**Background**

Factories feed their machines from overhead busway. Electricians need a fused plug-in unit: a box that hangs on the busway's side, taps three phases and ground, and feeds one load through a hand-worked switch and three fuses.

**Goals**
- 100 A, 600 V AC, 60 Hz; motors to 60 hp at 480 V; 10 kA faults.
- UL 248 fuses, 100 A, 600 V: Class H or K, with a later change to Class J.
- Worked from the floor by a stick with an 18 mm hook, at 150 N or less. The hand must not set the contacts' speed. 5,000 operations.
- At ON the door stays shut against 100 N at its free edge. With the door open, the switch closes only by an electrician's deliberate act.
- It goes on and off the busway only at OFF, never upside down. Ground connects 5 mm before the phases.
- OFF takes a padlock with an 8 mm shackle.
- With the door open at OFF, a 12 mm finger reaches nothing live.

**Constraints**
- Busway: level bars 6.35 mm thick, fronts 40 mm behind the flange faces. Ground lies 31 mm above the lower flange's edge, the phases above it at 32 mm centres. Flanges are 3.2 mm thick, 158 mm over their edges, with 50 mm free behind. Only the lower has a keying hole, for an 8 mm pin, 7 mm above its edge and 88 mm right of the outlet's centre.
- At most 300 mm along the run, 550 mm high and 190 mm out from the flanges, handle included at any angle. At most 10.5 kg with fuses.
- Wires 12 to 1/0 AWG, ground 10 to 2 AWG. Conduit 1-1/4 from below or 1-1/2 from the side; 89 mm of bending room.
- UL 857. Between phases, 25.4 mm through air and 50.8 mm over surfaces; to earth, 25.4 mm over surfaces.
- Indoor, Type 1.
- 6,000 a year, at US$180 or less to build without fuses.

**Design reasoning**

## What the brief turns into

Three demands shape the unit. The hand may load the contacts' drive but not pace it. The door, the busway and the switch must each know the others' state. And three 600 V poles must fit in 300 mm, handle included.

The fuses set the pole pitch. Their ferrules are 34 mm across, so a 60 mm pitch leaves 26 mm of air against the 25.4 asked. Three moulded channels then take 166 mm.

| Choice | Taken | Rejected, and why |
|---|---|---|
| Layout | Switch above fuses, 483 mm high | Side by side: 2 x 166 = 332 mm, over the 300 allowed |
| Pole pitch | 60 mm | 50 mm leaves 16 mm of air |
| Drive | Spring thrown over centre | Handle fixed to the blades: a slow hand draws a long arc |
| Enclosure sheet | 1.2 mm steel | 2.0 mm adds 0.39 m² x 0.8 mm x 7.85 = 2.4 kg, giving 11.8 kg |
| Blade hinge and upper fuse clip | One copper piece | Two pieces need another bolted joint in each pole |

The poles sit 12 mm left of centre, which leaves the right wall to the mechanism.

## Throwing the blades without the hand

The handle turns a 16 mm shaft, and the shaft a kicker. After 36° of free travel the kicker's pin pushes a cam. The cam's crank, at 42 mm radius, squeezes a compression spring against an anchor 138 mm from the shaft. Dead centre comes at 54° of cam travel; from there the cam runs ahead of the kicker.

The spring has 3.2 mm wire and 11 active coils, about 17.2 N/mm. It goes from 71.3 mm long to 49.0 at dead centre, so from 17.2 x 7.7 = 132 N to 17.2 x 30 = 516 N. Its torque peaks near 10.7 N m, which is 10.7 / 0.101 = 106 N at the handle's eye, pulled square to the arm. With friction I expect about 120 N.

The cam's fork gives the blades' crossbar 51° of lost motion. Closing, the blades hardly move before dead centre. Opening, they stay home until the cam is 15° past it. The cam then strikes the crossbar with 7.4 N m behind it, and about 10 N m as the contacts part.

The cam stops on a steel sleeve after 90°. I estimate that blow at up to 9.5 kN on the shaft. The stop's pin takes about as much, and its hole in the frame's nearer cheek, 6 x 2 mm, then bears 9,500 x 16/25 / 12 = 507 MPa. DC01 breaks at 410 at most, so the hole would batter wider: the cheek needs a thicker seat there, its size to be worked out.

## Making door, busway and switch know each other

- **Door shut at ON.** A hook on the cam stands in front of a catch on the door until the cam is 10° from OFF. A welded contact stops the cam at 39°: the door stays held, and the handle cannot reach its padlock position.
- **Door open.** A sprung lever drops in front of the cam. The shut door holds it clear; an electrician can lift it by hand.
- **Busway.** The kicker's pin also swings a hook through the back. At ON it laps the lower flange by 13 mm. A unit offered up at ON butts on this hook 32 mm short of home. The longest jaw reaches 59.5 mm behind the box, so it stops at 27.5 mm, short of the bars at 40.
- **Right way up.** An 8 mm pin stands 43.8 mm behind the box. Upside down it meets solid flange, and the longest jaw reaches only 15.7 mm in.

## Carrying 100 A and breaking it

I hold the copper to about 3 A/mm². The clip tails, 18 x 2 mm, are the smallest full section: 100 / 36 = 2.8 A/mm². Copper softens under heat and load, so steel springs back the fuse clips, fixed jaws and plug-on fingers.

The open blades stand 20 mm from the fixed jaws. They leave through notches in three steel plates per pole, which draw in and split the arc; gas leaves through vents in the hood's top. Two moulded walls before each live jaw leave a slot 5 to 8 mm wide, enough for a 3.2 mm blade but not for a finger.

## Hanging on and wiring up

Two tabs rest on the upper flange. Four clamps, tightened from the front, grip both flanges. The ground jaw stands 8 mm further back than the others.

The lugs end 90.1 mm above the box's floor, and 89.3 above its unbroken knockout, which stands 0.8 mm proud. A second pair of holes, 200 − 117.5 = 82.5 mm higher, takes the load base for Class J fuses.

## Materials and processes at 6,000 a year

The price aim decides the enclosure: its large panels are punched and folded on general machines, without press tools of their own. Small parts repeat enough to pay for dies: nine clip springs, eight fingers, six contact clips.

| Pieces | Material | Process | What it asks of the shape |
|---|---|---|---|
| Box, ends, door | Steel DC01 | Turret punch, brake, weld, paint | One thickness and radius, corner reliefs, masked earth points |
| Door catch, lock plate, hangers | Steel DC01 | Blank; bend the first two; paint | Plain bends |
| Frame, stirrup, splitters | Steel DC01 | Stamp, zinc plate | Holes away from bends |
| Handle, kicker, cam, rod, sensing lever, busway hook, latch, clamps, hinge leaves | Steel S355 | Stamp; paint, zinc or blacken | Rounded corners, play at pivots |
| Shaft | Steel 11SMnPb30 | Turn, mill squares | Steps falling one way |
| Frame and crank pins | Steel 23MnB4 | Cold head, harden | Head and clip groove |
| Main spring | Spring steel | Coil | Clear of solid length |
| Clip, finger and leaf springs | Stainless 301 | Stamp, form | Radius four thicknesses |
| Clips, blades, fingers, straps | Copper ETP | Stamp; silver or tin | Radius one thickness |
| Lugs | Aluminium 6061-T6 | Extrude, saw, drill, tap, tin | One section |
| Bases, jaw insulator, hood | BMC | Compression mould | Draft, even walls |
| Crossbar | Pultruded GRP | Saw, drill | One section |
| Handle eye | PP | Injection mould | Slides behind the snap bead |
| Liner; labels | Vulcanised fibre; polyester film | Die cut | Flat outlines |

Screws, nuts, washers, disc springs, rivets, retaining clips, spacers, the stop sleeve, the hinge, key and crossbar pins and the fuses are bought.

## Building it from the back forwards

1. Weld ends, hinge leaves, key pin and lock plate to the box, and the catch to the door; paint; rivet on the hangers.
2. Fit ground parts and clamps.
3. Rivet the frame to the right wall. Fit the busway hook, the toggle with its spring held squeezed in a fixture, the shaft and levers, then the pins.
4. Fit the handle.
5. Build blades, clips and straps on the line base. Screw it and the jaw insulator to the back, with the crossbar in the cam's fork; add the hood.
6. Fit liner, load base, lugs, fuses and door.

## Check against the brief

| Target | Verdict |
|---|---|
| 100 A, 600 V, UL 857 | To be tested; loss estimated at 45 W, mostly in the fuses |
| 60 hp, 10 kA | To be tested |
| Fuse classes | Met: clips 152.4 mm apart for H and K; second holes for J |
| Stick and 150 N | 22 mm eye passes the 18 mm hook. A pull straight down is hardest where opening starts. With the arm 48° up there, it would take 10.5 / (0.101 x cos 48°) = 155 N before friction, so the handle and its stops sit 18° lower: 10.5 / (0.101 x cos 30°) = 120 N, about 136 with friction, which is a guess, so the downward pull must be measured. Pulled square to the arm, 106 N before friction, to be tested |
| Speed not set by hand | Closing met by layout. Opening, the cam runs free for 36°, past the contacts' parting, but its last 18° carry the handle along, so there a slow hand brakes the blades: missed. Free travel must grow to 36 + 18 = 54°, and the handle's swing by the same 18°. The busway hook's fork must be reshaped to suit, or the kicker's pin slips out of it at ON; to be timed |
| 5,000 operations | To be tested once the stop's seat is thicker; spring at 8FD/πd³ = 714 MPa, about 900 with the wire's curvature, which counts in fatigue |
| Door holds 100 N | To be tested; about 75 MPa in the catch's leg, its weld unproven |
| Door open, switch blocked | Met by layout; the lever's strength against the handle to be tested |
| On and off only at OFF, right way up | Right way up: met. At ON a straight push or pull is blocked, but the hook holds the lower flange only, so tilting the top out with the clamps loose is to be tested; the handle must also work a hook behind the upper flange |
| Ground leads by 5 mm | Missed if it leans: 8 mm pushed on level, but a top leaning in by 1.8° leaves only 5 (3 mm over 96), and 4.8° uses it all (8 mm over 96). The ground jaw must stand further back; how far is to be tested on the busway |
| Padlock | Met: 9.5 mm holes for the 8 mm shackle |
| 12 mm finger | Slots 8 mm at most; whole unit to be probed |
| 300 x 550 x 190 mm | Met: 266 x 483 x 170, handle at its furthest |
| 10.5 kg | Met: 9.4 kg |
| Wires, conduit, 89 mm room | Wires and conduit met: 11 mm bores for 1/0 wire, 9.5 mm across, and both knockouts. Room missed at worst: 89.3 mm at the tightest place, less 0.5 mm of play on the load base's screws, is 88.8, so the box must grow 2 mm at its foot; 1/0 enters from the side, as from below this room serves 2 AWG at most |
| Spacings | Air 26 mm between fuses and 27 at the plug-on jaws. A finger's tip stands only about 23 mm from the next phase's bar, so the jaw insulator's noses reach 6 mm past the tips: the way round is 7.0 to a nose's rim, 2.9 across it and 17.1 to the bar, 27 mm in all; surfaces estimated at 53 between phases and 29 to earth; all to be measured, as the fuses have only 0.6 mm to spare |
| Type 1 | To be tested; the door laps the box, with no gasket |
| US$180 | Not costed: pieces and labour must be priced before release; served by general-purpose sheet work, repeated clips and lugs, and bought hardware |

Four weak spots remain, and the first two must be cured. The tabs do not hold the unit, so the fitter carries its weight until the jaws are home and the clamps tight. They need lips that hang it on the upper flange before the key pin goes in, so 43.8 + 3.2 = 47 mm behind the box, where 3.2 + 50 = 53.2 are free. The jaws' noses are by then between the flanges; whether they leave room to lift the lips over is to be tried on the busway. Contact grease matters: I estimate 4.4 N m of drag greased but 8.7 dry, more than the 7.4 N m at the strike, so a dry switch leans on the cam's momentum. The strike must move from 15° to about 21° past dead centre, where the spring alone gives 448 N x 20.8 mm = 9.3 N m; the cam's angles have to be worked out anew. That is only 7% above the dry estimate, so the dry drag must be measured first. The open blades stand only 12.7 mm from the earthed door, which needs an insulating liner unless the breaking tests show that no arc reaches it. And the straps and fixed jaws stay live at OFF, behind their shields.

The model that follows doesn't have the changes still to be worked out: the longer free travel with its new fork, the hook behind the upper flange, the ground jaw further back, the lips, the later strike, the stop's thicker seat and the box's longer foot. All of them hold up its release.

design.py (build123d, millimetres) builds the pieces and their assembly, and ends with product, the parts list, where each made piece names the folder of its shop programs. Its other words: bodies: what moves as one, the first standing still; joins: how the copies of a body hold; joints: a tree, each at 0 in the pose drawn; after: joints that move first; holds_by: the pair that keeps a setting, or hand, or load; stops: copies that meet at the end of a range; loops: pins that close a linkage; followers: pushed along until they touch; springs: their two ends; order: each copy with the way it comes from, and how far; show: about six seconds of the product at work; stands: false if it is held, hung or bolted down; mounted: what a wall, door or bench holds; comes_out: pulls right out; pushed: stays until it is moved on; bends: pressed aside as the other moves; part_of: the larger machine; yearly: how many are made in a year; spec: the ratings, loads, sizes and flows of such a product; tools: tool points with their payload. Part 1 of 2:

FILE: design.py
"""Fusible busway plug-in unit, 100 A, 600 V, three poles and ground; door shut, handle at OFF."""
from math import atan2, cos, degrees, hypot, radians, sin, tan

from build123d import *


# Enclosure. The door's face is y = 0.
HEIGHT, WIDTH, DEPTH = 483, 225, 118
T, R = 1.2, 1.2  # enclosure sheet and its inner bend radius
GRIP = 0.04  # sprung parts are drawn this far into what they grip; free, they reach 0.2 or more further
LAP, DOOR_FLANGE = 3.3, 15  # the door stands this far beyond the box all round
WALL, BACK = WIDTH / 2 - LAP - T, DEPTH - T  # inner faces of side and back
END_FLANGE, END_TAB = 14, 120
# Conduit 1-1/4 in the lower end for wires to 2 AWG, 1-1/2 in the right wall for wires to 1/0: NEC 312.6 asks 89 under the lugs for either
END_KNOCKOUT, SIDE_KNOCKOUT, SIDE_KNOCKOUT_Z, KNOCKOUT_STEP = 44, 50, 52, 0.8
HINGE_PIN, HINGE_KNURL, HINGE_L, KNUCKLE_L, HINGE_PITCH, LEAF_T = 3, 3.2, 30, 20, 165, 1.5
HINGE_X, HINGE_Y = -(WIDTH + HINGE_PIN) / 2, 12
HINGE_Z = [HEIGHT / 2 + i * HINGE_PITCH for i in (-1, 0, 1)]
DOOR_SWING = 215  # on the bench; in service its free edge meets the busway 10 degrees sooner
LATCH_SLOT, LATCH_SLOT_AT = (6, 30), (104.5, 194.5)
RATING_LABEL, RATING_LABEL_AT = (101, 172), (59, 337)
WARNING_LABEL, WARNING_LABEL_AT, LABEL_T = (191, 95), (0, 60), 0.2
HANGER_T, HANGER_Y, HANGER_Z, HANGER_W, HANGER_H, HANGER_TAB = 3, 98, 416, 20, 52, (25, 15)
HANGER_RIVETS = [(11, 12), (11, 43)]

# Busway face: the maker's own, four bars 6.35 thick in a trough whose flanges, 3.2 thick, end at z = 295 and 453
BAR_PITCH, FLANGE_T, FLANGE_Z = 32, 3.2, 295
*BAR_Z, GROUND_Z = [422 - i * BAR_PITCH for i in range(4)]
CLAMP_T, CLAMP_W, CLAMP_SQUEEZE = 6, 20, 0.6
CLAMP_STOP, CLAMP_STOP_AT = (8, 5), (CLAMP_W / 2 + 0.9, 13)  # a tab lanced out of the back, and its root from the clamp's screw
GROUND_X, GROUND_LEAD, GROUND_BOLTS, GROUND_LUG_Z, CLINCH_HOLE = 88, 8, (20, 36), 120, 8.7
LUG_GUIDE, LUG_GUIDES = (14, 4, 1.5), [(GROUND_X + s * 11.2, GROUND_LUG_Z - 18) for s in (-1, 1)]  # bridges that keep the ground lug from turning
KEY_PIN, KEY_PIN_L, KEY_PIN_Z = 8, 45, FLANGE_Z + 7  # only the lower flange has a hole for it: upside down, no jaw reaches a bar
FINGER_T, FINGER_Y, FINGER_ROOT, FINGER_RIVETS = 1.5, DEPTH + 0.5, 24, (6, 18)
NOSE, NOSE_L, NOSE_WALL, BAR_SLOT, INSULATOR_T = (27.5, 25.5), 59, 2.8, (8.2, 24), 3  # the noses reach 6 past the fingers, for 25.4 through air to the next bar
BARRIER, BARRIER_H, BARRIER_X = (2.5, 120), 6, 15  # ribs beside each feed strap: 50.8 over surfaces between phases, 25.4 to earth

# Poles. u runs forward and v up from the switch's axis; angles turn from u toward v
AXIS_Y, AXIS_Z = BACK - 49, 351
POLE_PITCH, POLE_SHIFT = 60, -12
POLE_X = [POLE_SHIFT + i * POLE_PITCH for i in (-1, 0, 1)]
TROUGH_X = [POLE_SHIFT + i * POLE_PITCH / 2 for i in (-1, 1)]
CLAMPS = [(-72, 470, 180), (72, 470, 180), *[(x, FLANGE_Z - 17, 0) for x in TROUGH_X]]  # x, z, turn; the lower screws lie between the fuses
NOSES = [(x, z - AXIS_Z) for x, z in zip(POLE_X, BAR_Z)]
DECK, DECK_T, RIM = -27, 3, 15  # u of the bases' floors, and of their walls' tops
CHANNEL, CHANNEL_OUT, DRAFT = 38, 46.4, 1
CLIP_T, CLIP_L, CLIP_BOLT, SPRING_T, SPRING_L = 2, 20, 21, 0.8, 16
STRAP_W, STRAP_T = 18, 3
JAW_V, FUSE_CLIP_V = 66, -38
HINGE_BOLT_V, HINGE_CLIP_W = FUSE_CLIP_V / 2, 26
PIVOT, PIVOT_L, PIVOT_HOLE = 6, 10, 6.1  # ISO 7379 shoulder screw
LINE_BASE, LINE_SCREWS, HOOD_SCREW_V = (-56, 96), (-30, 55), 80
LOAD_BASE, LOAD_SCREW, LINER_T = (-46, 18), -17, 0.8
HOOD, HOOD_H, HOOD_WALL, CHAMBER = (53, 110), 45, 3, 34
SPLITTER_U, SPLITTER_V, SPLITTER_W, SPLITTER_T = (21, 30, 39), (HOOD[0], 96), 38, 1.5
SPLITTER_PLAY, STOP_POST = 0.3, 13
SHIELD, SHIELD_SLOT = (19.5, 5.5), 5  # two walls before each live jaw; only the blade passes between them
BLADE_T, BLADE_EDGES, BLADE_TIP, BLADE_SWING = 3.2, (-3, 13), 76, 39
CROSSBAR, CROSSBAR_R, CROSSBAR_A, CROSSBAR_X = 14, 33, 43, (-80, 101)
CROSSBAR_PIN, CROSSBAR_PIN_L = 3, 20
CROSSBAR_PINS = [CROSSBAR_X[1] - POLE_X[1] + s * (BLADE_T + CROSSBAR_PIN + 0.6) / 2 for s in (-1, 1)]  # either side of the middle blade
LUG_TANG, LUG_BODY, LUG_H, LUG_BORE, LUG_BORE_H, LUG_SCREW = 4, 16, 28, 11, 11, 8  # for 12 to 1/0 AWG
# UL 248 Class H or K fuse, 100 A, 600 V; Class J is 117.5 long
FUSE_L, FUSE_D, FUSE_BLADE, BETWEEN_CLIPS, CLASS_J_L = 200, 34, (3.18, 25.4, 19.05), 152.4, 117.5
LOAD_Z = AXIS_Z + FUSE_CLIP_V - BETWEEN_CLIPS - CLIP_L

# Handle
HANDLE_A, HANDLE_SWING, HANDLE_L, HANDLE_W, HANDLE_JOG, HANDLE_CRANK = -60, 100, 101, 38, 45, 28
EYE_D, EYE_BORE, EYE_HOLE, EYE_RIM, EYE_BEAD = 35, 22, 26, 1.5, 0.4
EAR, EAR_H, PADLOCK, PADLOCK_H = (6, 32), 25, 9.5, 15.5

# Mechanism. Levels run inward from the right wall
PLATE_T, PLATE_R, LOCK_R, FRAME_T, FRAME_R = 3, 3, 1.5, 2, 1
FRAME_GAP, FRAME_WEB, FRAME_V = 23, -42, (-218, 70)
FRAME_RIVETS = [(47, 60), (5, 60), (47, -186)]
LATCH_LEVEL, KICKER_LEVEL, CAM_LEVEL, ROD_LEVEL, CHEEK_LEVEL = 2.1, 5.25, 8.5, 11.75, FRAME_T + FRAME_GAP
LOCK_LEVEL, THRUST_WASHER, WAVE_WASHER = -T - PLATE_T, 3, 0.8  # the wave washer as fitted, between flat and free
HANDLE_LEVEL = LOCK_LEVEL - THRUST_WASHER - WAVE_WASHER
SHAFT, SHAFT_END, FLATS, PIN, PLAY = 16, 12, 13, 6, 0.15  # holes; the play comes off shaft and pins
PIN_HEAD, GROOVE_W, PIN_GROOVE, SHAFT_GROOVE, SHAFT_GROOVE_W = (10, 2.5), 0.75, 5, 8, 1.05
SHORT_SPACER, LONG_SPACER, SENSOR_LEVEL = 6, 13.5, 8.25  # a lever has 0.5 of end play between its spacers
CAM_SWING, CAM_R, CRANK_R, CRANK_A, ANCHOR_R = 90, 40, 42, -126, 138
DEAD_CENTRE = 54  # from OFF; past it the cam runs 15 degrees before it strikes the blades open, and 23 before they touch their jaws
KICKER_R, KICKER_A, FREE_TRAVEL = 22, HANDLE_A - 102, 36  # the cam can run so far ahead of the handle
STOP_R, STOP_A, STOP_SLEEVE, STOP_PLAY = 35, 183, 10, 0.3
CATCH_U, CATCH_V, CATCH_W = 42.5, -6, 14
HOOK_R, HOOK_ROOT, HOOK_TIP, HOOK_RAMP, HOOK_PLAY = 56, -108, -24, 25, 0.3  # it holds the door's catch until the cam is 10 degrees from OFF
ROD_SHOULDER, ROD_W, STIRRUP_H = 36, 13, 11
MAIN_WIRE, MAIN_D, MAIN_COILS, MAIN_FREE = 3.2, 21, 11, 79  # 7.4 to 10.7 N m while the blades slide in their jaws
BUS_PIVOT, BUS_LEVEL, BUS_FORK, BUS_WINDOW = Vector(-29, -68), 2.1, (65, 25), (-26, 11)  # the busway hook; its window, along v from its pivot
BUS_LAP, BUS_PLAY, BUS_REACH = 13, 1.2, 32  # at ON: over the flange's edge, behind the flange, and behind the box
LATCH_PIVOT, LATCH_STOP, LATCH_LIFT = Vector(-27, -169), 57, 4
SENSOR_PIVOT, SENSOR_DROP, SENSOR_TIP_V = Vector(-27, 58), 13, 120
HEEL, HEEL_D = Vector(-8, 15), 6  # where a leaf spring bears, from a lever's pivot
LEAF_W, LEAF_LEVEL, LEAF_BEND, LEAF_RIVETS = 12, 9, -26, (-42, -33)


def polar(r, angle):
    return Vector(r * cos(radians(angle)), r * sin(radians(angle)))


def bearing(a, b):
    return degrees(atan2((b - a).Y, (b - a).X))


CRANK, ANCHOR, STOP_PIN = polar(CRANK_R, CRANK_A), polar(ANCHOR_R, CRANK_A + DEAD_CENTRE), polar(STOP_R, STOP_A)
KICKER_PIN, KICKER_PIN_ON = polar(KICKER_R, KICKER_A), polar(KICKER_R, KICKER_A + HANDLE_SWING)
BUS_SWING = bearing(BUS_PIVOT, KICKER_PIN) - bearing(BUS_PIVOT, KICKER_PIN_ON)
ROD_L, ROD_A = (ANCHOR - CRANK).length, bearing(CRANK, ANCHOR)
MAIN_FITTED = ROD_L - ROD_SHOULDER - STIRRUP_H
FRAME_PINS = [LATCH_PIVOT, LATCH_PIVOT + (LATCH_STOP, 0), SENSOR_PIVOT, BUS_PIVOT, STOP_PIN, ANCHOR]
LOW = (Align.CENTER, Align.CENTER, Align.MIN)


def bent(points, t, r):
    """Section of a strip whose middle runs through the points, bent to the inner radius r."""
    with BuildSketch() as section:
        with BuildLine():
            FilletPolyline(*points, radius=r + t / 2)
        trace(line_width=t)
    return section.sketch


def both_sides(points):
    return [(-x, y) for x, y in reversed(points)] + list(points)


def flange(a, b, t, r, leg):
    """A flange on the edge a-b of a sheet that lies to its left, about z = 0."""
    a, b = Vector(a), Vector(b)
    plane = Plane(b, x_dir=(b - a).cross(Vector(0, 0, 1)), z_dir=a - b)
    return extrude(plane * bent([(-1, 0), (r + t / 2, 0), (r + t / 2, leg)], t, r), (b - a).length, dir=plane.z_dir)


def patch(x0, x1, y0, y1):
    with BuildSketch() as sketch, Locations(((x0 + x1) / 2, (y0 + y1) / 2)):
        Rectangle(abs(x1 - x0), abs(y1 - y0))
    return sketch.sketch


def link(a, b, width):
    a, b = Vector(a), Vector(b)
    with BuildSketch() as sketch, Locations((a + b) / 2):
        SlotCenterToCenter((b - a).length, width, rotation=bearing(a, b))
    return sketch.sketch


def sector(r, start, end):
    with BuildSketch() as sketch:
        Circle(r)
        Polygon((0, 0), polar(2 * r, start), polar(2 * r, end), align=None, mode=Mode.INTERSECT)
    return sketch.sketch


def arc_slot(r, start, swing, width):
    with BuildSketch() as sketch:
        with BuildLine() as path:
            CenterArc((0, 0), r, start, swing)
        SlotArc(path.edges()[0], width)
    return sketch.sketch


def window(r, start, swing):
    """Curved slot in which a pin swings through the angle from end to end."""
    end = degrees(PLAY / 2 / r)
    return arc_slot(r, start + end, swing - 2 * end, PIN)


def square_drive():
    with BuildSketch() as sketch:
        Circle(SHAFT / 2)
        Rectangle(FLATS, FLATS, mode=Mode.INTERSECT)
    return sketch.sketch


def corners(sketch):
    """The vertices at which an outline has a kink."""
    def kinked(v):
        a, b = [e % end for e in sketch.edges() for end in (0, 1) if (e @ end - Vector(v)).length < 1e-4]
        return a.cross(b).length > 0.02
    return [v for v in sketch.vertices() if kinked(v)]


# ---------------------------------------------------------------- enclosure
def bus_window():
    """Where the busway hook passes through the bends of frame and box; x is the level, y is v."""
    return patch(-T, BUS_LEVEL + PLATE_T + 1, *[BUS_PIVOT.Y + v for v in BUS_WINDOW])


def folded_box():
    """Back and sides; the back's inner face is z = 0."""
    with BuildPart() as box:
        extrude(Plane.XZ.offset(-LAP) * bent(both_sides([(WALL + T / 2, -T / 2), (WALL + T / 2, BACK - T)]), T, R), HEIGHT - 2 * LAP, dir=(0, 1, 0))
        heights = [AXIS_Z + v for v in LINE_SCREWS] + [LOAD_Z + LOAD_SCREW + up for up in (0, FUSE_L - CLASS_J_L)]
        with BuildSketch():  # the back's holes
            with Locations([(x, z) for x in TROUGH_X for z in heights]):
                Circle(5.5 / 2)
            with Locations(*zip(POLE_X, BAR_Z)):
                Rectangle(NOSE[0] + 1, NOSE[1] + 1)
            with Locations(*[c[:2] for c in CLAMPS], (GROUND_X, GROUND_LUG_Z)):
                Circle(6.6 / 2)
            with Locations([(GROUND_X, GROUND_Z + v) for v in GROUND_BOLTS]):
                Circle(CLINCH_HOLE / 2)
            with Locations((GROUND_X, KEY_PIN_Z)):
                Circle((KEY_PIN + 0.1) / 2)
        extrude(amount=-T, mode=Mode.SUBTRACT)
        extrude(Location((WALL, AXIS_Z), (0, 180, 0)) * bus_window(), 3, both=True, mode=Mode.SUBTRACT)
        with BuildSketch(Plane.YZ), Locations([(HANGER_Z + z, BACK - HANGER_Y - y) for y, z in HANGER_RIVETS]):
            Circle(4.1 / 2)
        extrude(amount=WIDTH, both=True, mode=Mode.SUBTRACT)
        with BuildSketch(Plane.YZ), Locations((AXIS_Z, BACK - AXIS_Y)):  # the right wall's holes
            Circle((SHAFT + 1) / 2)
            with Locations([(v, u) for u, v in FRAME_RIVETS]):
                Circle(4.1 / 2)
            with Locations([(p.Y, p.X) for p in FRAME_PINS]):
                Circle(6.6 / 2)
        extrude(amount=WIDTH, mode=Mode.SUBTRACT)
        for x, mode in [(WALL, Mode.ADD), (WALL + T, Mode.SUBTRACT)]:
            with Locations(Location((x, SIDE_KNOCKOUT_Z, BACK - DEPTH / 2), (0, -90, 0))):
                Cylinder(SIDE_KNOCKOUT / 2, KNOCKOUT_STEP, align=LOW, mode=mode)
    return box.part


def make_box():
    (tab_l, tab_w), (length, width, rise) = CLAMP_STOP, LUG_GUIDE
    with BuildPart() as box:
        add(folded_box())
        with Locations([Location((x, z), turn) for x, z, turn in CLAMPS]), Locations(CLAMP_STOP_AT):  # the clamps' stops
            Box(tab_l, tab_w, T, align=(Align.MAX, Align.CENTER, Align.MAX), mode=Mode.SUBTRACT)
            Box(T, tab_w, tab_l + T / 2, align=(Align.CENTER, Align.CENTER, Align.MAX))
        arch = both_sides([(length / 2 - rise, rise), (length / 2, 0)])
        for x, z in LUG_GUIDES:
            with Locations((x, z, -T)):
                Box(width, length, T, align=LOW, mode=Mode.SUBTRACT)
            with BuildSketch(Plane.YZ.offset(x)), Locations((z, 0)):
                Polygon(*[(a, h - T) for a, h in arch], *reversed(arch), align=None)
            extrude(amount=width / 2, both=True)
    return box.part


def make_upper_end():
    side, rear = WALL - R - T, BACK - R - T
    with BuildPart() as end:
        with BuildSketch():
            add(patch(-side, side, T, BACK))
            add(patch(-END_TAB / 2, END_TAB / 2, rear, BACK), mode=Mode.SUBTRACT)
            with Locations((-END_TAB / 2 - 1, BACK), (END_TAB / 2 + 1, BACK)):  # bend reliefs
                Rectangle(2, 8, mode=Mode.SUBTRACT)
        extrude(amount=T / 2, both=True)
        for a, b in [((side, T), (side, rear)), ((-side, rear), (-side, T)), ((END_TAB / 2, rear), (-END_TAB / 2, rear))]:
            add(flange(a, b, T, R, END_FLANGE))
    return end.part


def make_lower_end():
    with BuildPart() as end:
        add(make_upper_end())
        for z, mode in [(T / 2, Mode.ADD), (-T / 2, Mode.SUBTRACT)]:
            with Locations((POLE_SHIFT, DEPTH / 2, z)):
                Cylinder(END_KNOCKOUT / 2, KNOCKOUT_STEP, align=LOW, mode=mode)
    return end.part


def make_door():
    """Drawn in place about its lower edge; the hinge pins' knurls bite into its curled knuckles."""
    x, z, edge = WIDTH / 2 - T / 2, HEIGHT / 2 - T / 2, R + T
    with BuildPart() as door:
        extrude(Plane.XY.offset(edge) * bent(both_sides([(x, T / 2), (x, DOOR_FLANGE)]), T, R), HEIGHT - 2 * edge, dir=(0, 0, 1))
        across = Plane((0, 0, HEIGHT / 2), x_dir=(0, 0, 1), z_dir=(-1, 0, 0))
        extrude(across * bent(both_sides([(z, T / 2), (z, DOOR_FLANGE)]), T, R), WIDTH / 2 - edge, both=True)
        with Locations([(s * x, (edge + DOOR_FLANGE) / 2, HEIGHT / 2) for s in (-1, 1)]):  # the side flanges close the corners
            Box(T, DOOR_FLANGE - edge, HEIGHT)
        with BuildSketch(Plane.YZ), Locations([(DOOR_FLANGE, h) for h in HINGE_Z]):
            Rectangle(2 * (DOOR_FLANGE - HINGE_Y), HINGE_L)
            Rectangle(2 * (DOOR_FLANGE - HINGE_Y + 4), KNUCKLE_L + 1)
            with GridLocations(0, HINGE_L + 2, 1, 2):  # reliefs
                Rectangle(2 * (DOOR_FLANGE - HINGE_Y + 1), 2)
        extrude(amount=-WIDTH, mode=Mode.SUBTRACT)
        knuckle = (HINGE_L - KNUCKLE_L - 1) / 2
        for h in [h + s * (HINGE_L - knuckle) / 2 for h in HINGE_Z for s in (-1, 1)]:
            with BuildSketch(Plane.XZ.offset(-HINGE_Y)), Locations((-x, h)):
                Rectangle(T, knuckle)
            revolve(axis=Axis((HINGE_X, HINGE_Y, 0), (0, 0, 1)), revolution_arc=285)
        with BuildSketch(Plane.XZ), Locations(LATCH_SLOT_AT):
            Rectangle(*LATCH_SLOT)
        extrude(amount=-T, mode=Mode.SUBTRACT)
    return door.part


def make_hinge_leaf():
    x, r = -HINGE_X - WALL - T - LEAF_T / 2, (HINGE_PIN + 0.3 + LEAF_T) / 2
    with BuildPart() as leaf:
        extrude(bent([(x, 2 * T - HINGE_Y), (x, r), (0, r)], LEAF_T, LEAF_T), KNUCKLE_L / 2, both=True)
        with BuildSketch(Plane.YZ), Locations((r, 0)):
            Rectangle(LEAF_T, KNUCKLE_L)
        revolve(axis=Axis.Z, revolution_arc=255)
    return leaf.part


def make_hanger():
    """Its tab rests on the busway's upper flange."""
    with BuildPart() as hanger:
        with BuildSketch() as outline:
            add(patch(0, HANGER_W, 0, HANGER_H))
            add(patch(0, HANGER_W + HANGER_TAB[0], HANGER_H - HANGER_TAB[1], HANGER_H))
            fillet(outline.vertices(), 1.5)
            with Locations(HANGER_RIVETS):
                Circle(4.1 / 2, mode=Mode.SUBTRACT)
        extrude(amount=HANGER_T)
    return hanger.part


def make_clamp():
    """Its screw, which has a locking patch, swings it against its stop; there it rocks on its heel and squeezes the busway's flange."""
    heel, toe = -CLAMP_T / 2, -CLAMP_T / 2 - FLANGE_T + CLAMP_SQUEEZE
    with BuildPart() as clamp:
        extrude(Plane.YZ * bent([(-9, heel), (6, heel), (15, toe), (30, toe)], CLAMP_T, CLAMP_T), CLAMP_W / 2, both=True)
        Hole(6 / 2)  # M6
    return clamp.part


def make_door_catch():
    with BuildPart() as catch:
        lip = AXIS_Y - CATCH_U
        extrude(bent([(-25, T + FRAME_T / 2), (-6, T + FRAME_T / 2), (-6, lip), (6, lip)], FRAME_T, FRAME_T), CATCH_W / 2, both=True)
    return catch.part


def label(size):
    with BuildPart() as film:
        with BuildSketch():
            RectangleRounded(*size, 1)
        extrude(amount=LABEL_T)
    return film.part


def make_rating_label():
    return label(RATING_LABEL)


def make_warning_label():
    return label(WARNING_LABEL)


# ---------------------------------------------------------------- handle and mechanism
def make_handle():
    """About the middle of its root; -z is outward."""
    edge, jog = HANDLE_W / 2, HANDLE_JOG - PLATE_T / 2
    with BuildPart() as handle:
        extrude(Plane.XZ * bent([(-edge, 0), (jog, 0), (jog, -HANDLE_CRANK), (HANDLE_L + edge, -HANDLE_CRANK)], PLATE_T, PLATE_R), edge, both=True)
        extrude(link((0, 0), (HANDLE_L, 0), HANDLE_W), 2 * HANDLE_CRANK, both=True, mode=Mode.INTERSECT)
        add(flange((EAR[0], -edge), (EAR[1], -edge), PLATE_T, PLATE_R, -EAR_H))  # padlock ear
        with BuildSketch():
            add(square_drive())
            with Locations((HANDLE_L, 0)):
                Circle(EYE_HOLE / 2)
        extrude(amount=2 * HANDLE_CRANK, both=True, mode=Mode.SUBTRACT)
        with BuildSketch(Plane.XZ), Locations((sum(EAR) / 2, -PADLOCK_H)):
            Circle(PADLOCK / 2)
        extrude(amount=HANDLE_W, mode=Mode.SUBTRACT)
    return handle.part


def make_eye():
    """Snaps into the handle from the box's side."""
    seat, bead, grip = EYE_HOLE / 2 - 0.05, EYE_HOLE / 2 + EYE_BEAD, -PLATE_T - 0.05
    with BuildPart() as eye:
        with BuildSketch(Plane.XZ) as section:
            Polygon((EYE_BORE / 2, EYE_RIM), (EYE_BORE / 2 + 0.15, grip - 2), (seat - 0.4, grip - 2), (bead, grip - 0.4), (bead, grip),
                    (seat, grip), (seat, 0), (EYE_D / 2, 0), (EYE_D / 2, EYE_RIM), align=None)
            fillet(section.vertices().group_by(Axis.Y)[-1], 0.8)
        revolve(axis=Axis.Z)
    return eye.part


def make_lock_plate():
    """Its tabs stop the handle; at OFF a padlock passes through the lower one and the handle's ear."""
    bend, off, on = LOCK_R + PLATE_T, HANDLE_W / 2 + PLATE_R + PLATE_T, HANDLE_W / 2
    tabs = [(HANDLE_A, (EAR[0], LOCK_R - off), (EAR[1], LOCK_R - off), HANDLE_LEVEL - PLATE_T / 2 - EAR_H),
            (HANDLE_A + HANDLE_SWING, (EAR[1], on - LOCK_R), (EAR[0] + 8, on - LOCK_R), HANDLE_LEVEL - 3 * PLATE_T)]
    ends = [Vector(p).rotate(Axis.Z, angle) for angle, a, b, _ in tabs for p in (a, b)]
    middle = LOCK_LEVEL + PLATE_T / 2
    with BuildPart() as plate:
        with BuildSketch() as outline:
            Polygon(*ends[:2], (40, -20), (40, 15), *ends[2:], (-22, 15), (-22, -9), align=None)
            fillet([v for v in outline.vertices() if v.X > 39 or v.X < -21], bend)
            Circle((SHAFT + 1) / 2, mode=Mode.SUBTRACT)
        extrude(amount=PLATE_T / 2, both=True)
        for a, b, tab in zip(ends[::2], ends[1::2], tabs):
            add(flange(a, b, PLATE_T, LOCK_R, tab[3] - middle))
        with BuildSketch(Plane.XZ.rotated((0, 0, HANDLE_A))), Locations((sum(EAR) / 2, HANDLE_LEVEL - PLATE_T / 2 - PADLOCK_H - middle)):
            Circle(PADLOCK / 2)
        extrude(amount=HANDLE_W, mode=Mode.SUBTRACT)
    return plate.part


def make_frame():
    """A channel, open to the front, that carries the whole mechanism; z = 0 lies on the wall."""
    root, (low, high) = FRAME_WEB + FRAME_R, FRAME_V
    outer = [(root, low), (0, low), (55, -196), (55, high), (root, high)]
    inner = [(root, low), (0, low), (38, -180), (55, -127), (14, 13), (-11, 13), (-11, high), (root, high)]
    with BuildPart() as frame:
        web, near, far = FRAME_WEB - FRAME_T / 2, FRAME_T / 2, CHEEK_LEVEL + FRAME_T / 2
        extrude(Plane.XZ.offset(-low) * bent([(root + 1, near), (web, near), (web, far), (root + 1, far)], FRAME_T, FRAME_R), high - low, dir=(0, 1, 0))
        for level, points, shaft, rivets in [(0, outer, SHAFT, FRAME_RIVETS), (CHEEK_LEVEL, inner, SHAFT_END, [])]:
            with BuildSketch(Plane.XY.offset(level)) as cheek:
                Polygon(*points, align=None)
                fillet([v for v in cheek.vertices() if v.X > root + 1], 4)
                for at, d in [((0, 0), shaft), *[(p, PIN) for p in FRAME_PINS], *[(p, 4.1) for p in rivets]]:
                    with Locations(at):
                        Circle(d / 2, mode=Mode.SUBTRACT)
            extrude(amount=FRAME_T)
        with BuildSketch(Plane.YZ), Locations([(p.Y + v, LEAF_LEVEL) for p in (LATCH_PIVOT, SENSOR_PIVOT) for v in LEAF_RIVETS]):
            Circle(3.1 / 2)
        extrude(amount=2 * FRAME_WEB, mode=Mode.SUBTRACT)
        extrude(Location((web, 0), (0, -90, 0)) * bus_window(), 3, both=True, mode=Mode.SUBTRACT)
    return frame.part


SHAFT_LEVELS = (HANDLE_LEVEL - PLATE_T + 0.2, HANDLE_LEVEL, KICKER_LEVEL - 0.15, CAM_LEVEL - 0.1, CHEEK_LEVEL + FRAME_T, CHEEK_LEVEL + FRAME_T + 3)
SHAFT_THREAD, SHAFT_DRILL = 12, 16


def make_shaft():
    start, handle, kicker, step, groove, end = SHAFT_LEVELS
    big, small = (SHAFT - PLAY) / 2, (SHAFT_END - PLAY) / 2
    with BuildPart() as shaft:
        with BuildSketch(Plane.XZ):
            Polygon((3, start), (big, start), (big, step), (small, step), (small, groove), (SHAFT_GROOVE / 2, groove),
                    (SHAFT_GROOVE / 2, groove + SHAFT_GROOVE_W), (small, groove + SHAFT_GROOVE_W), (small, end - 0.5), (small - 0.5, end), (0, end),
                    (0, start + SHAFT_DRILL + 1.5), (2.5, start + SHAFT_DRILL), (2.5, start + SHAFT_THREAD), (3, start + SHAFT_THREAD), align=None)  # M6
        revolve(axis=Axis.Z)
        for a, b in [(start, handle), (kicker, step)]:
            with Locations((0, 0, a)), PolarLocations((FLATS - 0.1) / 2 + 1, 4):
                Box(2, SHAFT, b - a, align=LOW, mode=Mode.SUBTRACT)
    return shaft.part


def make_kicker():
    """Its pin turns the cam, and the pin's head the busway hook."""
    with BuildPart() as kicker:
        with BuildSketch() as outline:
            Circle(SHAFT / 2 + 2 * PLATE_T)
            add(link((0, 0), (KICKER_R, 0), 15))
            fillet(corners(outline), 4)
            add(square_drive(), rotation=HANDLE_A - KICKER_A, mode=Mode.SUBTRACT)
            with Locations((KICKER_R, 0)):
                Circle(PIN / 2, mode=Mode.SUBTRACT)
        extrude(amount=PLATE_T)
    return kicker.part


def make_cam():
    """The fork throws the crossbar, the crank works the main spring, and the hook draws the door in and traps it."""
    first = CROSSBAR_A - (CAM_SWING - BLADE_SWING)
    floor = CROSSBAR_R - CROSSBAR / 2 - 2
    fork = [Vector(u, s * (CROSSBAR / 2 + 2 * PLAY)).rotate(Axis.Z, a) for a, s, reach in [(first, -1, (floor, 60)), (CROSSBAR_A, 1, (60, floor))] for u in reach]
    grip = hypot(CATCH_U + FRAME_T / 2, CATCH_V - CATCH_W / 2) + HOOK_PLAY
    notch, play = STOP_SLEEVE + 2 * STOP_PLAY, degrees(STOP_PLAY / STOP_R)
    seats = (STOP_A - CAM_SWING + play, STOP_A - play)
    with BuildPart() as cam:
        with BuildSketch() as outline:
            add(sector(HOOK_R, CRANK_A - 9, HOOK_TIP))
            add(arc_slot(grip - 3.5, HOOK_ROOT, HOOK_TIP - HOOK_ROOT, 7), mode=Mode.SUBTRACT)
            with Locations(Rot(0, 0, HOOK_TIP - HOOK_RAMP)):
                add(patch(0, grip, 0, HOOK_R), mode=Mode.SUBTRACT)
            Circle(CAM_R)
            Polygon(*fork, align=None, mode=Mode.SUBTRACT)
            add(arc_slot(STOP_R, seats[0], seats[1] - seats[0], notch), mode=Mode.SUBTRACT)  # its ends land on the stop sleeve
            for a in seats:
                with Locations(Rot(0, 0, a)):
                    add(patch(STOP_R, HOOK_R, -notch / 2, notch / 2), mode=Mode.SUBTRACT)
            fillet(corners(outline), 1.5)
            Circle(SHAFT_END / 2, mode=Mode.SUBTRACT)
            with Locations(CRANK):
                Circle(PIN / 2, mode=Mode.SUBTRACT)
            add(window(KICKER_R, KICKER_A, FREE_TRAVEL), mode=Mode.SUBTRACT)
        extrude(amount=PLATE_T)
    return cam.part


def make_busway_hook():
    """Drawn at ON: it stands behind the busway's lower flange, or butts on it, so that the unit goes neither off nor on."""
    back, edge = AXIS_Y - DEPTH - BUS_PIVOT.X, FLANGE_Z - AXIS_Z - BUS_PIVOT.Y
    face, nose, top = back - FLANGE_T - BUS_PLAY, back - BUS_REACH, edge + BUS_LAP
    (length, width), nearest = BUS_FORK, BUS_PIVOT.length - KICKER_R - 0.5
    with BuildPart() as hook:
        with BuildSketch() as outline:
            Polygon((0, 8), (face, 8), (face, top - 4), (face - 3, top), (nose, top), (nose, edge - 2), (face - 5, -8), (0, -8), align=None)
            Circle(10)
            with Locations(Rot(0, 0, bearing(BUS_PIVOT, KICKER_PIN_ON) - 90)):
                Polygon(*both_sides([(8, 0), (8, nearest - 20), (width / 2, nearest - 8), (width / 2, nearest), (width / 2 - 4.5, length)]), align=None)
                add(link((0, nearest), (0, length + width), PIN_HEAD[0] + 2 * PLAY), mode=Mode.SUBTRACT)
            fillet(corners(outline), 1.2)
            Circle(PIN / 2, mode=Mode.SUBTRACT)
        extrude(amount=PLATE_T)
    return hook.part


def make_spring_rod():
    with BuildPart() as rod:
        with BuildSketch() as outline:
            add(link((0, 0), (ROD_L + 3, 0), ROD_W))
            Circle(MAIN_D / 2)
            add(patch(0, ROD_SHOULDER, -MAIN_D / 2, MAIN_D / 2))
            fillet(corners(outline), 0.5)
            Circle(PIN / 2, mode=Mode.SUBTRACT)
            add(link((ANCHOR_R - CRANK_R - 1, 0), (ROD_L + 1, 0), PIN), mode=Mode.SUBTRACT)
        extrude(amount=PLATE_T)
    return rod.part


def make_stirrup():
    """Rocks on the anchor pin and seats the main spring; x runs along the rod."""
    seat, ear = FRAME_T / 2 - STIRRUP_H, FRAME_GAP / 2 - 1 - FRAME_T / 2
    with BuildPart() as stirrup:
        extrude(Plane.XZ * bent([(8, -ear), (seat, -ear), (seat, ear), (8, ear)], FRAME_T, FRAME_R), 12, both=True)
        fillet(stirrup.edges().filter_by(Axis.Z).group_by(Axis.X)[-1], 5)
        Hole(PIN / 2)
        with Locations((seat, 0)):
            Box(FRAME_T, ROD_W + 0.3, PLATE_T + 0.3, mode=Mode.SUBTRACT)
    return stirrup.part


def make_main_spring():
    return ring(MAIN_D - 2 * MAIN_WIRE, MAIN_D, MAIN_FITTED)


def make_latch():
    face, sill = AXIS_Y - LATCH_PIVOT.X, LATCH_SLOT_AT[1] - LATCH_SLOT[1] / 2 - AXIS_Z - LATCH_PIVOT.Y  # the door's face, the slot's lower edge
    with BuildPart() as latch:
        with BuildSketch() as outline:
            Polygon((0, -10), (68, -10), (86, sill + 0.5), (face + 1, sill + 0.5), (face + 1, sill - 3), (face + 4, sill - 3),
                    (face + 11.5, sill + 2.5), (face + 11.5, sill + 18), (face + 6, sill + 23), (84, sill + 23), (60, 10), (8, 10), HEEL, align=None)
            fillet([v for v in outline.vertices() if v.X > face + 5 or 10 < v.X < face - 1], 5)
            Circle(10)
            add(link((0, 0), HEEL, HEEL_D))
            fillet(corners(outline), 0.8)
            Circle(PIN / 2, mode=Mode.SUBTRACT)
            add(window(LATCH_STOP, -LATCH_LIFT, LATCH_LIFT), mode=Mode.SUBTRACT)
            with Locations((face + 4.8, sill + 11.5)):  # for a padlock
                Circle(6.5 / 2, mode=Mode.SUBTRACT)
        extrude(amount=PLATE_T)
    return latch.part


def make_sensing_lever():
    """The shut door holds it up; let go, its tooth drops in front of the cam."""
    tip, stop = Vector(AXIS_Y - T - 5, SENSOR_TIP_V) - SENSOR_PIVOT, STOP_A - CAM_SWING - 6
    dropped = [Vector(-14, 47), polar(CAM_R - 4.5, stop), polar(CAM_R + 0.2, stop), polar(CAM_R + 0.2, stop - 11)]
    with BuildPart() as lever:
        with BuildSketch() as outline:
            Polygon((0, -4), *[(p - SENSOR_PIVOT).rotate(Axis.Z, SENSOR_DROP) for p in dropped], tip * 0.55, (0, 0), align=None)
            Circle(9)
            add(link((0, 0), tip, 10))
            add(link((0, 0), HEEL, HEEL_D))
            fillet(corners(outline), 1)
            Circle(PIN / 2, mode=Mode.SUBTRACT)
        extrude(amount=PLATE_T)
    return lever.part


def make_leaf_spring():
    """Riveted to the frame's web, it presses on a lever's heel; free, it stands 9 degrees further out."""
    root = FRAME_WEB - LATCH_PIVOT.X + SPRING_T / 2
    slope = (HEEL.X - (HEEL_D + SPRING_T) / 2 - root) / (HEEL.Y - LEAF_BEND)
    with BuildPart() as leaf:
        points = [(root, LEAF_RIVETS[0] - 5), (root, LEAF_BEND), (root + slope * (HEEL.Y + 4 - LEAF_BEND), HEEL.Y + 4)]
        extrude(bent(points, SPRING_T, 4 * SPRING_T), LEAF_W / 2, both=True)
        with BuildSketch(Plane.YZ), Locations([(v, 0) for v in LEAF_RIVETS]):
            Circle(3.1 / 2)
        extrude(amount=2 * root, mode=Mode.SUBTRACT)
    return leaf.part


FRAME_PIN, CRANK_PIN = (31.5, T + CHEEK_LEVEL + FRAME_T + 0.3), (9, 2 * PLATE_T + 0.25)  # length, head to groove


def headed_pin(length, groove):
    with BuildPart() as pin:
        Cylinder(PIN_HEAD[0] / 2, PIN_HEAD[1], align=LOW)
        with Locations((0, 0, -length)):
            Cylinder((PIN - PLAY) / 2, length, align=LOW)
        with Locations((0, 0, -groove - GROOVE_W)):
            add(ring(PIN_GROOVE, PIN, GROOVE_W), mode=Mode.SUBTRACT)
    return pin.part


def make_frame_pin():
    """Through the wall and both cheeks, which its head and clip tie together."""
    return headed_pin(*FRAME_PIN)


def make_crank_pin():
    return headed_pin(*CRANK_PIN)


# Blades, jaws and hinges get contact grease, and the mechanism's pins bearing grease.
LAND = (FUSE_BLADE[0] - GRIP + CLIP_T) / 2  # the legs stand a little closer than the blades that they grip
CLIP_LEG = [(14.5, CLIP_T / 2), (LAND, 19.2), (LAND, 35.2), (LAND + 3, 40.4)]  # heel, land, flare


def make_contact_clip():
    """Fixed jaw of the switch, and lower fuse clip."""
    with BuildPart() as clip:
        extrude(Plane.XZ * bent(both_sides(CLIP_LEG), CLIP_T, CLIP_T), CLIP_L / 2, both=True)
        extrude(patch(-STRAP_W / 2, STRAP_W / 2, 0, CLIP_BOLT + 9), CLIP_T)
        with Locations((0, CLIP_BOLT)):
            Hole(6.6 / 2)
    return clip.part


def make_hinge_clip():
    """Blade hinge and upper fuse clip in one channel, whose sides carry the blade's pull to the bolt."""
    heel, land = map(Vector, CLIP_LEG[:2])
    with BuildPart() as clip:
        extrude(Plane.XZ * bent(both_sides(CLIP_LEG[:3]), CLIP_T, CLIP_T), CLIP_L / 2, both=True)
        extrude(Plane.XZ.offset(-FUSE_CLIP_V) * bent(both_sides(CLIP_LEG), CLIP_T, CLIP_T), CLIP_L / 2, both=True)
        extrude(Plane.XZ * bent(both_sides([CLIP_LEG[0], tuple((heel + land) / 2)[:2]]), CLIP_T, CLIP_T), -FUSE_CLIP_V, dir=(0, -1, 0))
        with Locations((0, HINGE_BOLT_V)):
            Hole(6.6 / 2)
        with Locations(Plane.YZ), Locations((0, -DECK)):
            Hole(PIVOT_HOLE / 2)
    return clip.part


def make_clip_spring():
    """Squeezes a clip's legs; free, its tips stand 2 closer each."""
    with BuildPart() as spring:
        leg = [(14.6, -SPRING_T / 2), (14.6, 17), (LAND + CLIP_T / 2 + 0.28, -DECK + 1)]
        extrude(Plane.XZ * bent(both_sides(leg), SPRING_T, 4 * SPRING_T), SPRING_L / 2, both=True)
    return spring.part


def make_blade():
    """Drawn at ON."""
    turn = CROSSBAR_A + BLADE_SWING
    boss = polar(CROSSBAR_R, turn)
    with BuildPart() as blade:
        with BuildSketch() as outline:
            add(patch(*BLADE_EDGES, boss.Y, BLADE_TIP))
            fillet(outline.vertices().group_by(Axis.Y)[-1].sort_by(Axis.X)[-1], 10)
            add(link((0, 0), boss, 18))
            with Locations(boss):
                Circle(15)
            fillet(corners(outline), 3)
            Circle(PIVOT_HOLE / 2, mode=Mode.SUBTRACT)
            with Locations(boss):
                Rectangle(CROSSBAR + PLAY, CROSSBAR + PLAY, rotation=turn, mode=Mode.SUBTRACT)
        extrude(amount=BLADE_T / 2, both=True)
    return blade.part


def make_crossbar():
    with BuildPart() as bar:
        Box(CROSSBAR, CROSSBAR, CROSSBAR_X[1] - CROSSBAR_X[0], align=LOW)
        with Locations([Location((0, 0, z), (0, 90, 0)) for z in CROSSBAR_PINS]):
            Hole(CROSSBAR_PIN / 2)
    return bar.part


def strap(points, bolts, root):
    """A bar that ends rearward between two fingers, whose roots begin at u = root."""
    bar = points[-1][1]
    with BuildPart() as part:
        extrude(bent([*points, (root - FINGER_ROOT, bar)], STRAP_T, STRAP_T), STRAP_W / 2, both=True)
        with Locations([Location((points[0][0], v), (0, 90, 0)) for v in bolts]):
            Cylinder(6.6 / 2, STRAP_T, mode=Mode.SUBTRACT)
        with Locations([Location((root - a, bar), (90, 0, 0)) for a in FINGER_RIVETS]):
            Cylinder(4.1 / 2, STRAP_T, mode=Mode.SUBTRACT)
    return part.part


def feed_strap(pole):
    """From the fixed jaw's tail over the line base's edge, and down behind it to its busbar."""
    top, rear, turn = DECK + CLIP_T + STRAP_T / 2, AXIS_Y - BACK + INSULATOR_T + STRAP_T / 2, LINE_BASE[1] + 2 * STRAP_T
    bolt = JAW_V + CLIP_BOLT
    return strap([(top, bolt - 9), (top, turn), (rear, turn), (rear, BAR_Z[pole] - AXIS_Z)], [bolt], AXIS_Y - FINGER_Y)


def make_short_strap():
    return feed_strap(0)


def make_middle_strap():
    return feed_strap(1)


def make_long_strap():
    return feed_strap(2)


def make_ground_strap():
    foot, bar = AXIS_Y - DEPTH - STRAP_T / 2, GROUND_Z - AXIS_Z
    return strap([(foot, bar + GROUND_BOLTS[-1] + 9), (foot, bar)], [bar + v for v in GROUND_BOLTS], AXIS_Y - FINGER_Y - GROUND_LEAD)


def jaw_strip(points, t, r):
    with BuildPart() as strip:
        extrude(bent(points, t, r), STRAP_W / 2, both=True)
        with Locations(Plane.XZ), Locations([(a, 0) for a in FINGER_RIVETS]):
            Hole(4.1 / 2)
    return strip.part


def make_finger():
    """A pair stands 5.8 apart, to grip a busbar of 6.35; its tip flares by 15 degrees."""
    return jaw_strip([(0, FINGER_T / 2), (FINGER_ROOT + 1, FINGER_T / 2), (33, 4), (45, 2.1), (51, 3.7)], FINGER_T, FINGER_T)


def make_finger_spring():
    """Backs a finger; free, its tip stands 1.5 further in."""
    root = FINGER_T + SPRING_T / 2
    return jaw_strip([(0, root), (FINGER_ROOT - 0.5, root), (33, 6.4), (43, 3.55)], SPRING_T, 4 * SPRING_T)


def make_lug():
    with BuildPart() as lug:
        with BuildSketch(Plane.YZ):
            add(patch(-9 - LUG_BODY, 9, 0, LUG_TANG))
            add(patch(-9 - LUG_BODY, -9, 0, LUG_H))
        extrude(amount=STRAP_W / 2, both=True)
        Hole(6.6 / 2)
        with BuildSketch(Plane.XZ.offset(9)), Locations((0, LUG_BORE_H)):
            Circle(LUG_BORE / 2)
        extrude(amount=LUG_BODY, mode=Mode.SUBTRACT)
        with Locations((0, -9 - LUG_BODY / 2, LUG_H)):
            Hole(LUG_SCREW / 2, LUG_H - LUG_BORE_H)  # M8
    return lug.part


def make_splitter():
    low, high = SPLITTER_V
    with BuildPart() as plate:
        with BuildSketch() as outline:
            add(patch(-SPLITTER_W / 2, SPLITTER_W / 2, low, high))
            Polygon(*both_sides([(1.2, BLADE_TIP + 11), (4.5, BLADE_TIP + 1), (4.5, low)]), align=None, mode=Mode.SUBTRACT)
            fillet(outline.vertices(), 1)
        extrude(amount=SPLITTER_T)
    return plate.part


def drafted(sketch, places, z, height, draft=DRAFT):
    """Copies of a sketch, extruded up or down from the level z and narrowing as they go."""
    with BuildPart() as solid:
        extrude([Location(Vector(p)) * sketch.face() for p in places], abs(height), taper=draft)
        if height < 0:
            mirror(about=Plane.XY, mode=Mode.REPLACE)
    return Location((0, 0, z)) * solid.part


def pad(width, length):
    return patch(-width / 2, width / 2, -length / 2, length / 2)


SQUARE_NUT = 13  # spreads the bolt's load on the moulding
NUT_BOSS, NUT_POCKET = pad(SQUARE_NUT + 6, SQUARE_NUT + 4), pad(SQUARE_NUT + 0.5, SQUARE_NUT + 0.5)


def base(span, foot, clips, bolts, screws, saddle):
    """Three walled channels on legs; z = 0 is its foot, which stands this far off the back; bolts gives the width of the tail at each."""
    deck, top = BACK - AXIS_Y + DECK - foot, BACK - AXIS_Y + RIM - foot
    under, length, middle = deck - DECK_T, span[1] - span[0], sum(span) / 2
    with BuildPart() as pole:
        add(drafted(pad(CHANNEL_OUT, length), [(0, middle)], 0, top))
        add(drafted(pad(CHANNEL + 1, length + 2), [(0, middle)], top, deck - top), mode=Mode.SUBTRACT)
        add(drafted(pad(CHANNEL + 1, length + 2), [(0, middle)], 0, under), mode=Mode.SUBTRACT)
        add(drafted(pad(32, SPRING_L + 0.4), [(0, y) for y in clips], deck, -SPRING_T), mode=Mode.SUBTRACT)  # seats of the clip springs
        add(drafted(pad(2.5, 14), [(s * (w / 2 + 1.45), y) for s in (-1, 1) for y, w in bolts.items()], deck, 5))  # ribs keep the tails straight
        add(drafted(pad(20, DECK_T), [(0, saddle)], deck, -DECK - FUSE_D / 2))  # the fuse's ferrule rests here
        add(drafted(NUT_BOSS, [(0, y) for y in bolts], under, -5))
        add(drafted(NUT_POCKET, [(0, y) for y in bolts], under - 5, 5), mode=Mode.SUBTRACT)
        with Locations([(0, y, deck) for y in bolts]):
            Hole(6.6 / 2)
    with BuildPart() as part:
        with Locations([(x, 0) for x in POLE_X]):
            add(pole.part)
        add(drafted(pad(POLE_PITCH - CHANNEL_OUT + 2, length - 4), [(x, middle) for x in TROUGH_X], 0, DECK_T))
        with Locations([(x, y, DECK_T) for x in TROUGH_X for y in screws]):
            Hole(5.5 / 2)
    return part.part


def make_line_base():
    axis, on = BACK - AXIS_Y - INSULATOR_T, CROSSBAR_A + BLADE_SWING
    seat, under = Vector(CROSSBAR_R - CROSSBAR / 2, CROSSBAR / 2).rotate(Axis.Z, on).X, axis + DECK - DECK_T
    corner, slope = Vector(CROSSBAR_R - CROSSBAR / 2, -CROSSBAR / 2).rotate(Axis.Z, CROSSBAR_A), tan(radians(DRAFT))
    stop, shield = corner.Y - STOP_POST / 2 + (axis + corner.X) * slope, HOOD[0] - SHIELD[1] / 2 + (RIM - DECK) * slope - 0.1
    with BuildPart() as part:
        add(base(LINE_BASE, INSULATOR_T, [JAW_V, FUSE_CLIP_V], {JAW_V + CLIP_BOLT: STRAP_W, HINGE_BOLT_V: HINGE_CLIP_W}, LINE_SCREWS, LINE_BASE[0] + 2.5))
        add(drafted(pad(WIDTH, 32), [(0, 28)], axis + RIM, seat - RIM), mode=Mode.SUBTRACT)  # the crossbar comes to rest in this recess at ON
        add(drafted(pad(POLE_PITCH - CHANNEL - 3, STOP_POST), [(x, stop) for x in TROUGH_X], 0, axis + corner.X + 4))  # and against these posts at OFF
        add(drafted(pad(*SHIELD), [(x + s * (SHIELD[0] + SHIELD_SLOT) / 2, shield) for x in POLE_X for s in (-1, 1)], axis + DECK, RIM + HOOD_H - DECK))  # they shut the splitters in too
        add(drafted(pad(STRAP_W, 2.5), [(x, v + 5) for x, v in NOSES], under, STRAP_T - under))  # ribs back the straps as the unit is plugged on
        add(drafted(pad(POLE_PITCH - CHANNEL - 3, 11), [(x, HOOD_SCREW_V) for x in TROUGH_X], 0, axis + RIM))  # posts for the hood
        with Locations([(x, HOOD_SCREW_V, axis + RIM) for x in TROUGH_X]):
            Hole(3.6 / 2, 15)
    return part.part


def make_load_base():
    return base(LOAD_BASE, LINER_T, [0], {-CLIP_BOLT: STRAP_W}, [LOAD_SCREW], LOAD_BASE[1] - 2.5)


def nose_bores():
    return drafted(pad(NOSE[0] - 2 * NOSE_WALL, NOSE[1] - 2 * NOSE_WALL), NOSES, INSULATOR_T, -NOSE_L - INSULATOR_T)


def make_jaw_insulator():
    """Lines the back behind the line base, and shrouds each phase's plug-on jaw in a slotted nose."""
    half = POLE_PITCH + CHANNEL_OUT / 2
    with BuildPart() as part:
        add(drafted(patch(-half, half, LINE_BASE[0], HOOD[1] + 1), [(POLE_SHIFT, 0)], 0, INSULATOR_T))
        add(drafted(patch(-half, half, HOOD[1] - 3.4, HOOD[1] + 1), [(POLE_SHIFT, 0)], 0, BACK - AXIS_Y + RIM))  # shields the straps' bends
        add(drafted(pad(*BARRIER), [(x + s * BARRIER_X, HOOD[1] - BARRIER[1] / 2) for x in POLE_X for s in (-1, 1)], INSULATOR_T, BARRIER_H))
        add(drafted(pad(*NOSE), NOSES, 0, -NOSE_L))
        add(nose_bores(), mode=Mode.SUBTRACT)
        add(drafted(pad(NOSE[0] + 2, BAR_SLOT[0]), NOSES, -NOSE_L, BAR_SLOT[1]), mode=Mode.SUBTRACT)
        with Locations([(x, v, INSULATOR_T) for x in TROUGH_X for v in LINE_SCREWS]):
            Hole(5.5 / 2)
    return part.part


def arc_chamber():
    """The room of one pole in the hood, with the grooves of its splitters and its vents."""
    low, high = HOOD
    with BuildPart() as room:
        with Locations(Rot(-90, 0, 0)):
            add(drafted(patch(-CHAMBER / 2, CHAMBER / 2, HOOD_WALL - HOOD_H, 2), [(0, 0)], low - 1, high - low - HOOD_WALL + 0.5, 0.5))
            add(drafted(pad(24, 3), [(0, RIM - u - 5) for u in SPLITTER_U], high - 2 * HOOD_WALL, 2 * HOOD_WALL))
        with Locations([(0, sum(SPLITTER_V) / 2 - 1, u - RIM + SPLITTER_T / 2) for u in SPLITTER_U]):
            Box(SPLITTER_W + SPLITTER_PLAY, SPLITTER_V[1] - low + 2 + SPLITTER_PLAY, SPLITTER_T + SPLITTER_PLAY)
    return room.part


def make_arc_hood():
    with BuildPart() as hood:
        add(drafted(pad(CHANNEL_OUT - 2, HOOD[1] - HOOD[0]), [(x, sum(HOOD) / 2) for x in POLE_X], 0, HOOD_H))
        add(drafted(pad(POLE_PITCH - CHANNEL, 30), [(x, HOOD_SCREW_V) for x in TROUGH_X], 0, HOOD_WALL))
        with Locations([(x, 0) for x in POLE_X]):
            add(arc_chamber(), mode=Mode.SUBTRACT)
        with Locations([(x, HOOD_SCREW_V, HOOD_WALL) for x in TROUGH_X]):
            Hole(4.5 / 2)
    return hood.part


def make_liner():
    with BuildPart() as liner:
        with BuildSketch():
            with Locations((POLE_SHIFT, LOAD_SCREW)):
                RectangleRounded(172, 120, 3)
            with Locations([(x, LOAD_SCREW) for x in TROUGH_X]):
                Circle(5.5 / 2, mode=Mode.SUBTRACT)
        extrude(amount=LINER_T)
    return liner.part


# ---------------------------------------------------------------- bought parts
def ring(bore, outside, height):
    with BuildPart() as part:
        with BuildSketch():
            Circle(outside / 2)
            Circle(bore / 2, mode=Mode.SUBTRACT)
        extrude(amount=height)
    return part.part


def pan_screw(d, length, head, height):
    with BuildPart() as screw:
        Cylinder(head / 2, height, align=LOW)
        fillet(screw.edges().sort_by(Axis.Z)[-1], height / 2)
        with BuildSketch(Plane.XY.offset(height)):
            Rectangle(d, d / 5)
            Rectangle(d / 5, d)
        extrude(amount=-height / 2, mode=Mode.SUBTRACT)
        with Locations((0, 0, -length)):
            Cylinder(d / 2, length, align=LOW)
    return screw.part


def rivet(d, grip):
    with BuildPart() as part:
        with BuildSketch(Plane.XZ):
            with Locations((0, 0), (0, -grip)):
                Ellipse(0.875 * d, 0.6 * d)
            add(patch(d / 2, d, -grip, 0), mode=Mode.SUBTRACT)
            add(patch(0, d / 2, -grip, 0))
            add(patch(0, d, -grip - d, d), mode=Mode.INTERSECT)
        revolve(axis=Axis.Z)
    return part.part


def e_clip(groove, outside, t):
    with BuildPart() as clip:
        add(ring(groove, outside, t))
        extrude(patch(-outside, 0, -0.42 * groove, 0.42 * groove), t, mode=Mode.SUBTRACT)
    return clip.part


def make_nut():
    with BuildPart() as nut:
        with BuildSketch():
            RegularPolygon(10 / 2, 6, major_radius=False)
            Circle(6 / 2, mode=Mode.SUBTRACT)
        extrude(amount=5.2)
    return nut.part


def make_clinch_nut():
    with BuildPart() as nut:
        add(ring(6, 11, 4))
        with Locations((0, 0, -0.9)):
            add(ring(6, CLINCH_HOLE, 0.9))
    return nut.part


def make_key_pin():
    with BuildPart() as pin:
        Cylinder(14 / 2, 3, align=LOW)
        with Locations((0, 0, -KEY_PIN_L)):
            Cylinder(KEY_PIN / 2, KEY_PIN_L, align=LOW)
        chamfer(pin.edges().sort_by(Axis.Z)[0], 1.5)
    return pin.part

def make_hinge_pin():
    """Knurled at its upper end only; its plain shank turns in the leaf."""
    with BuildPart() as pin:
        Cylinder(HINGE_PIN / 2, HINGE_L, align=LOW)
        chamfer(pin.edges().sort_by(Axis.Z)[0], 0.3)
        with BuildSketch(Plane.XY.offset(HINGE_L)), PolarLocations(HINGE_KNURL / 2 - 0.3, 18):
            RegularPolygon(0.3, 4)
        extrude(amount=-4)
    return pin.part


def make_square_nut():
    with BuildPart() as nut:
        Box(SQUARE_NUT, SQUARE_NUT, 5, align=LOW)
        Hole(6 / 2)
    return nut.part


def make_lock_nut():
    with BuildPart() as nut:
        with BuildSketch():
            RegularPolygon(8 / 2, 6, major_radius=False)
        extrude(amount=4.7)
        Cylinder(7.5 / 2, 6.2, align=LOW)
        Hole(5 / 2)
    return nut.part


def make_pivot_screw():
    """The nut seats on the shoulder's end, z = 0, so the shoulder's length sets the disc springs."""
    with BuildPart() as screw:
        for d, z, length in [(5, -9.5, 7.1), (3.86, -2.4, 2.4), (PIVOT, 0, PIVOT_L), (10, PIVOT_L, 4.5)]:
            with Locations((0, 0, z)):
                Cylinder(d / 2, length, align=LOW)
        with BuildSketch(Plane.XY.offset(PIVOT_L + 4.5)):
            RegularPolygon(3 / 2, 6, major_radius=False)
        extrude(amount=-2.4, mode=Mode.SUBTRACT)
    return screw.part
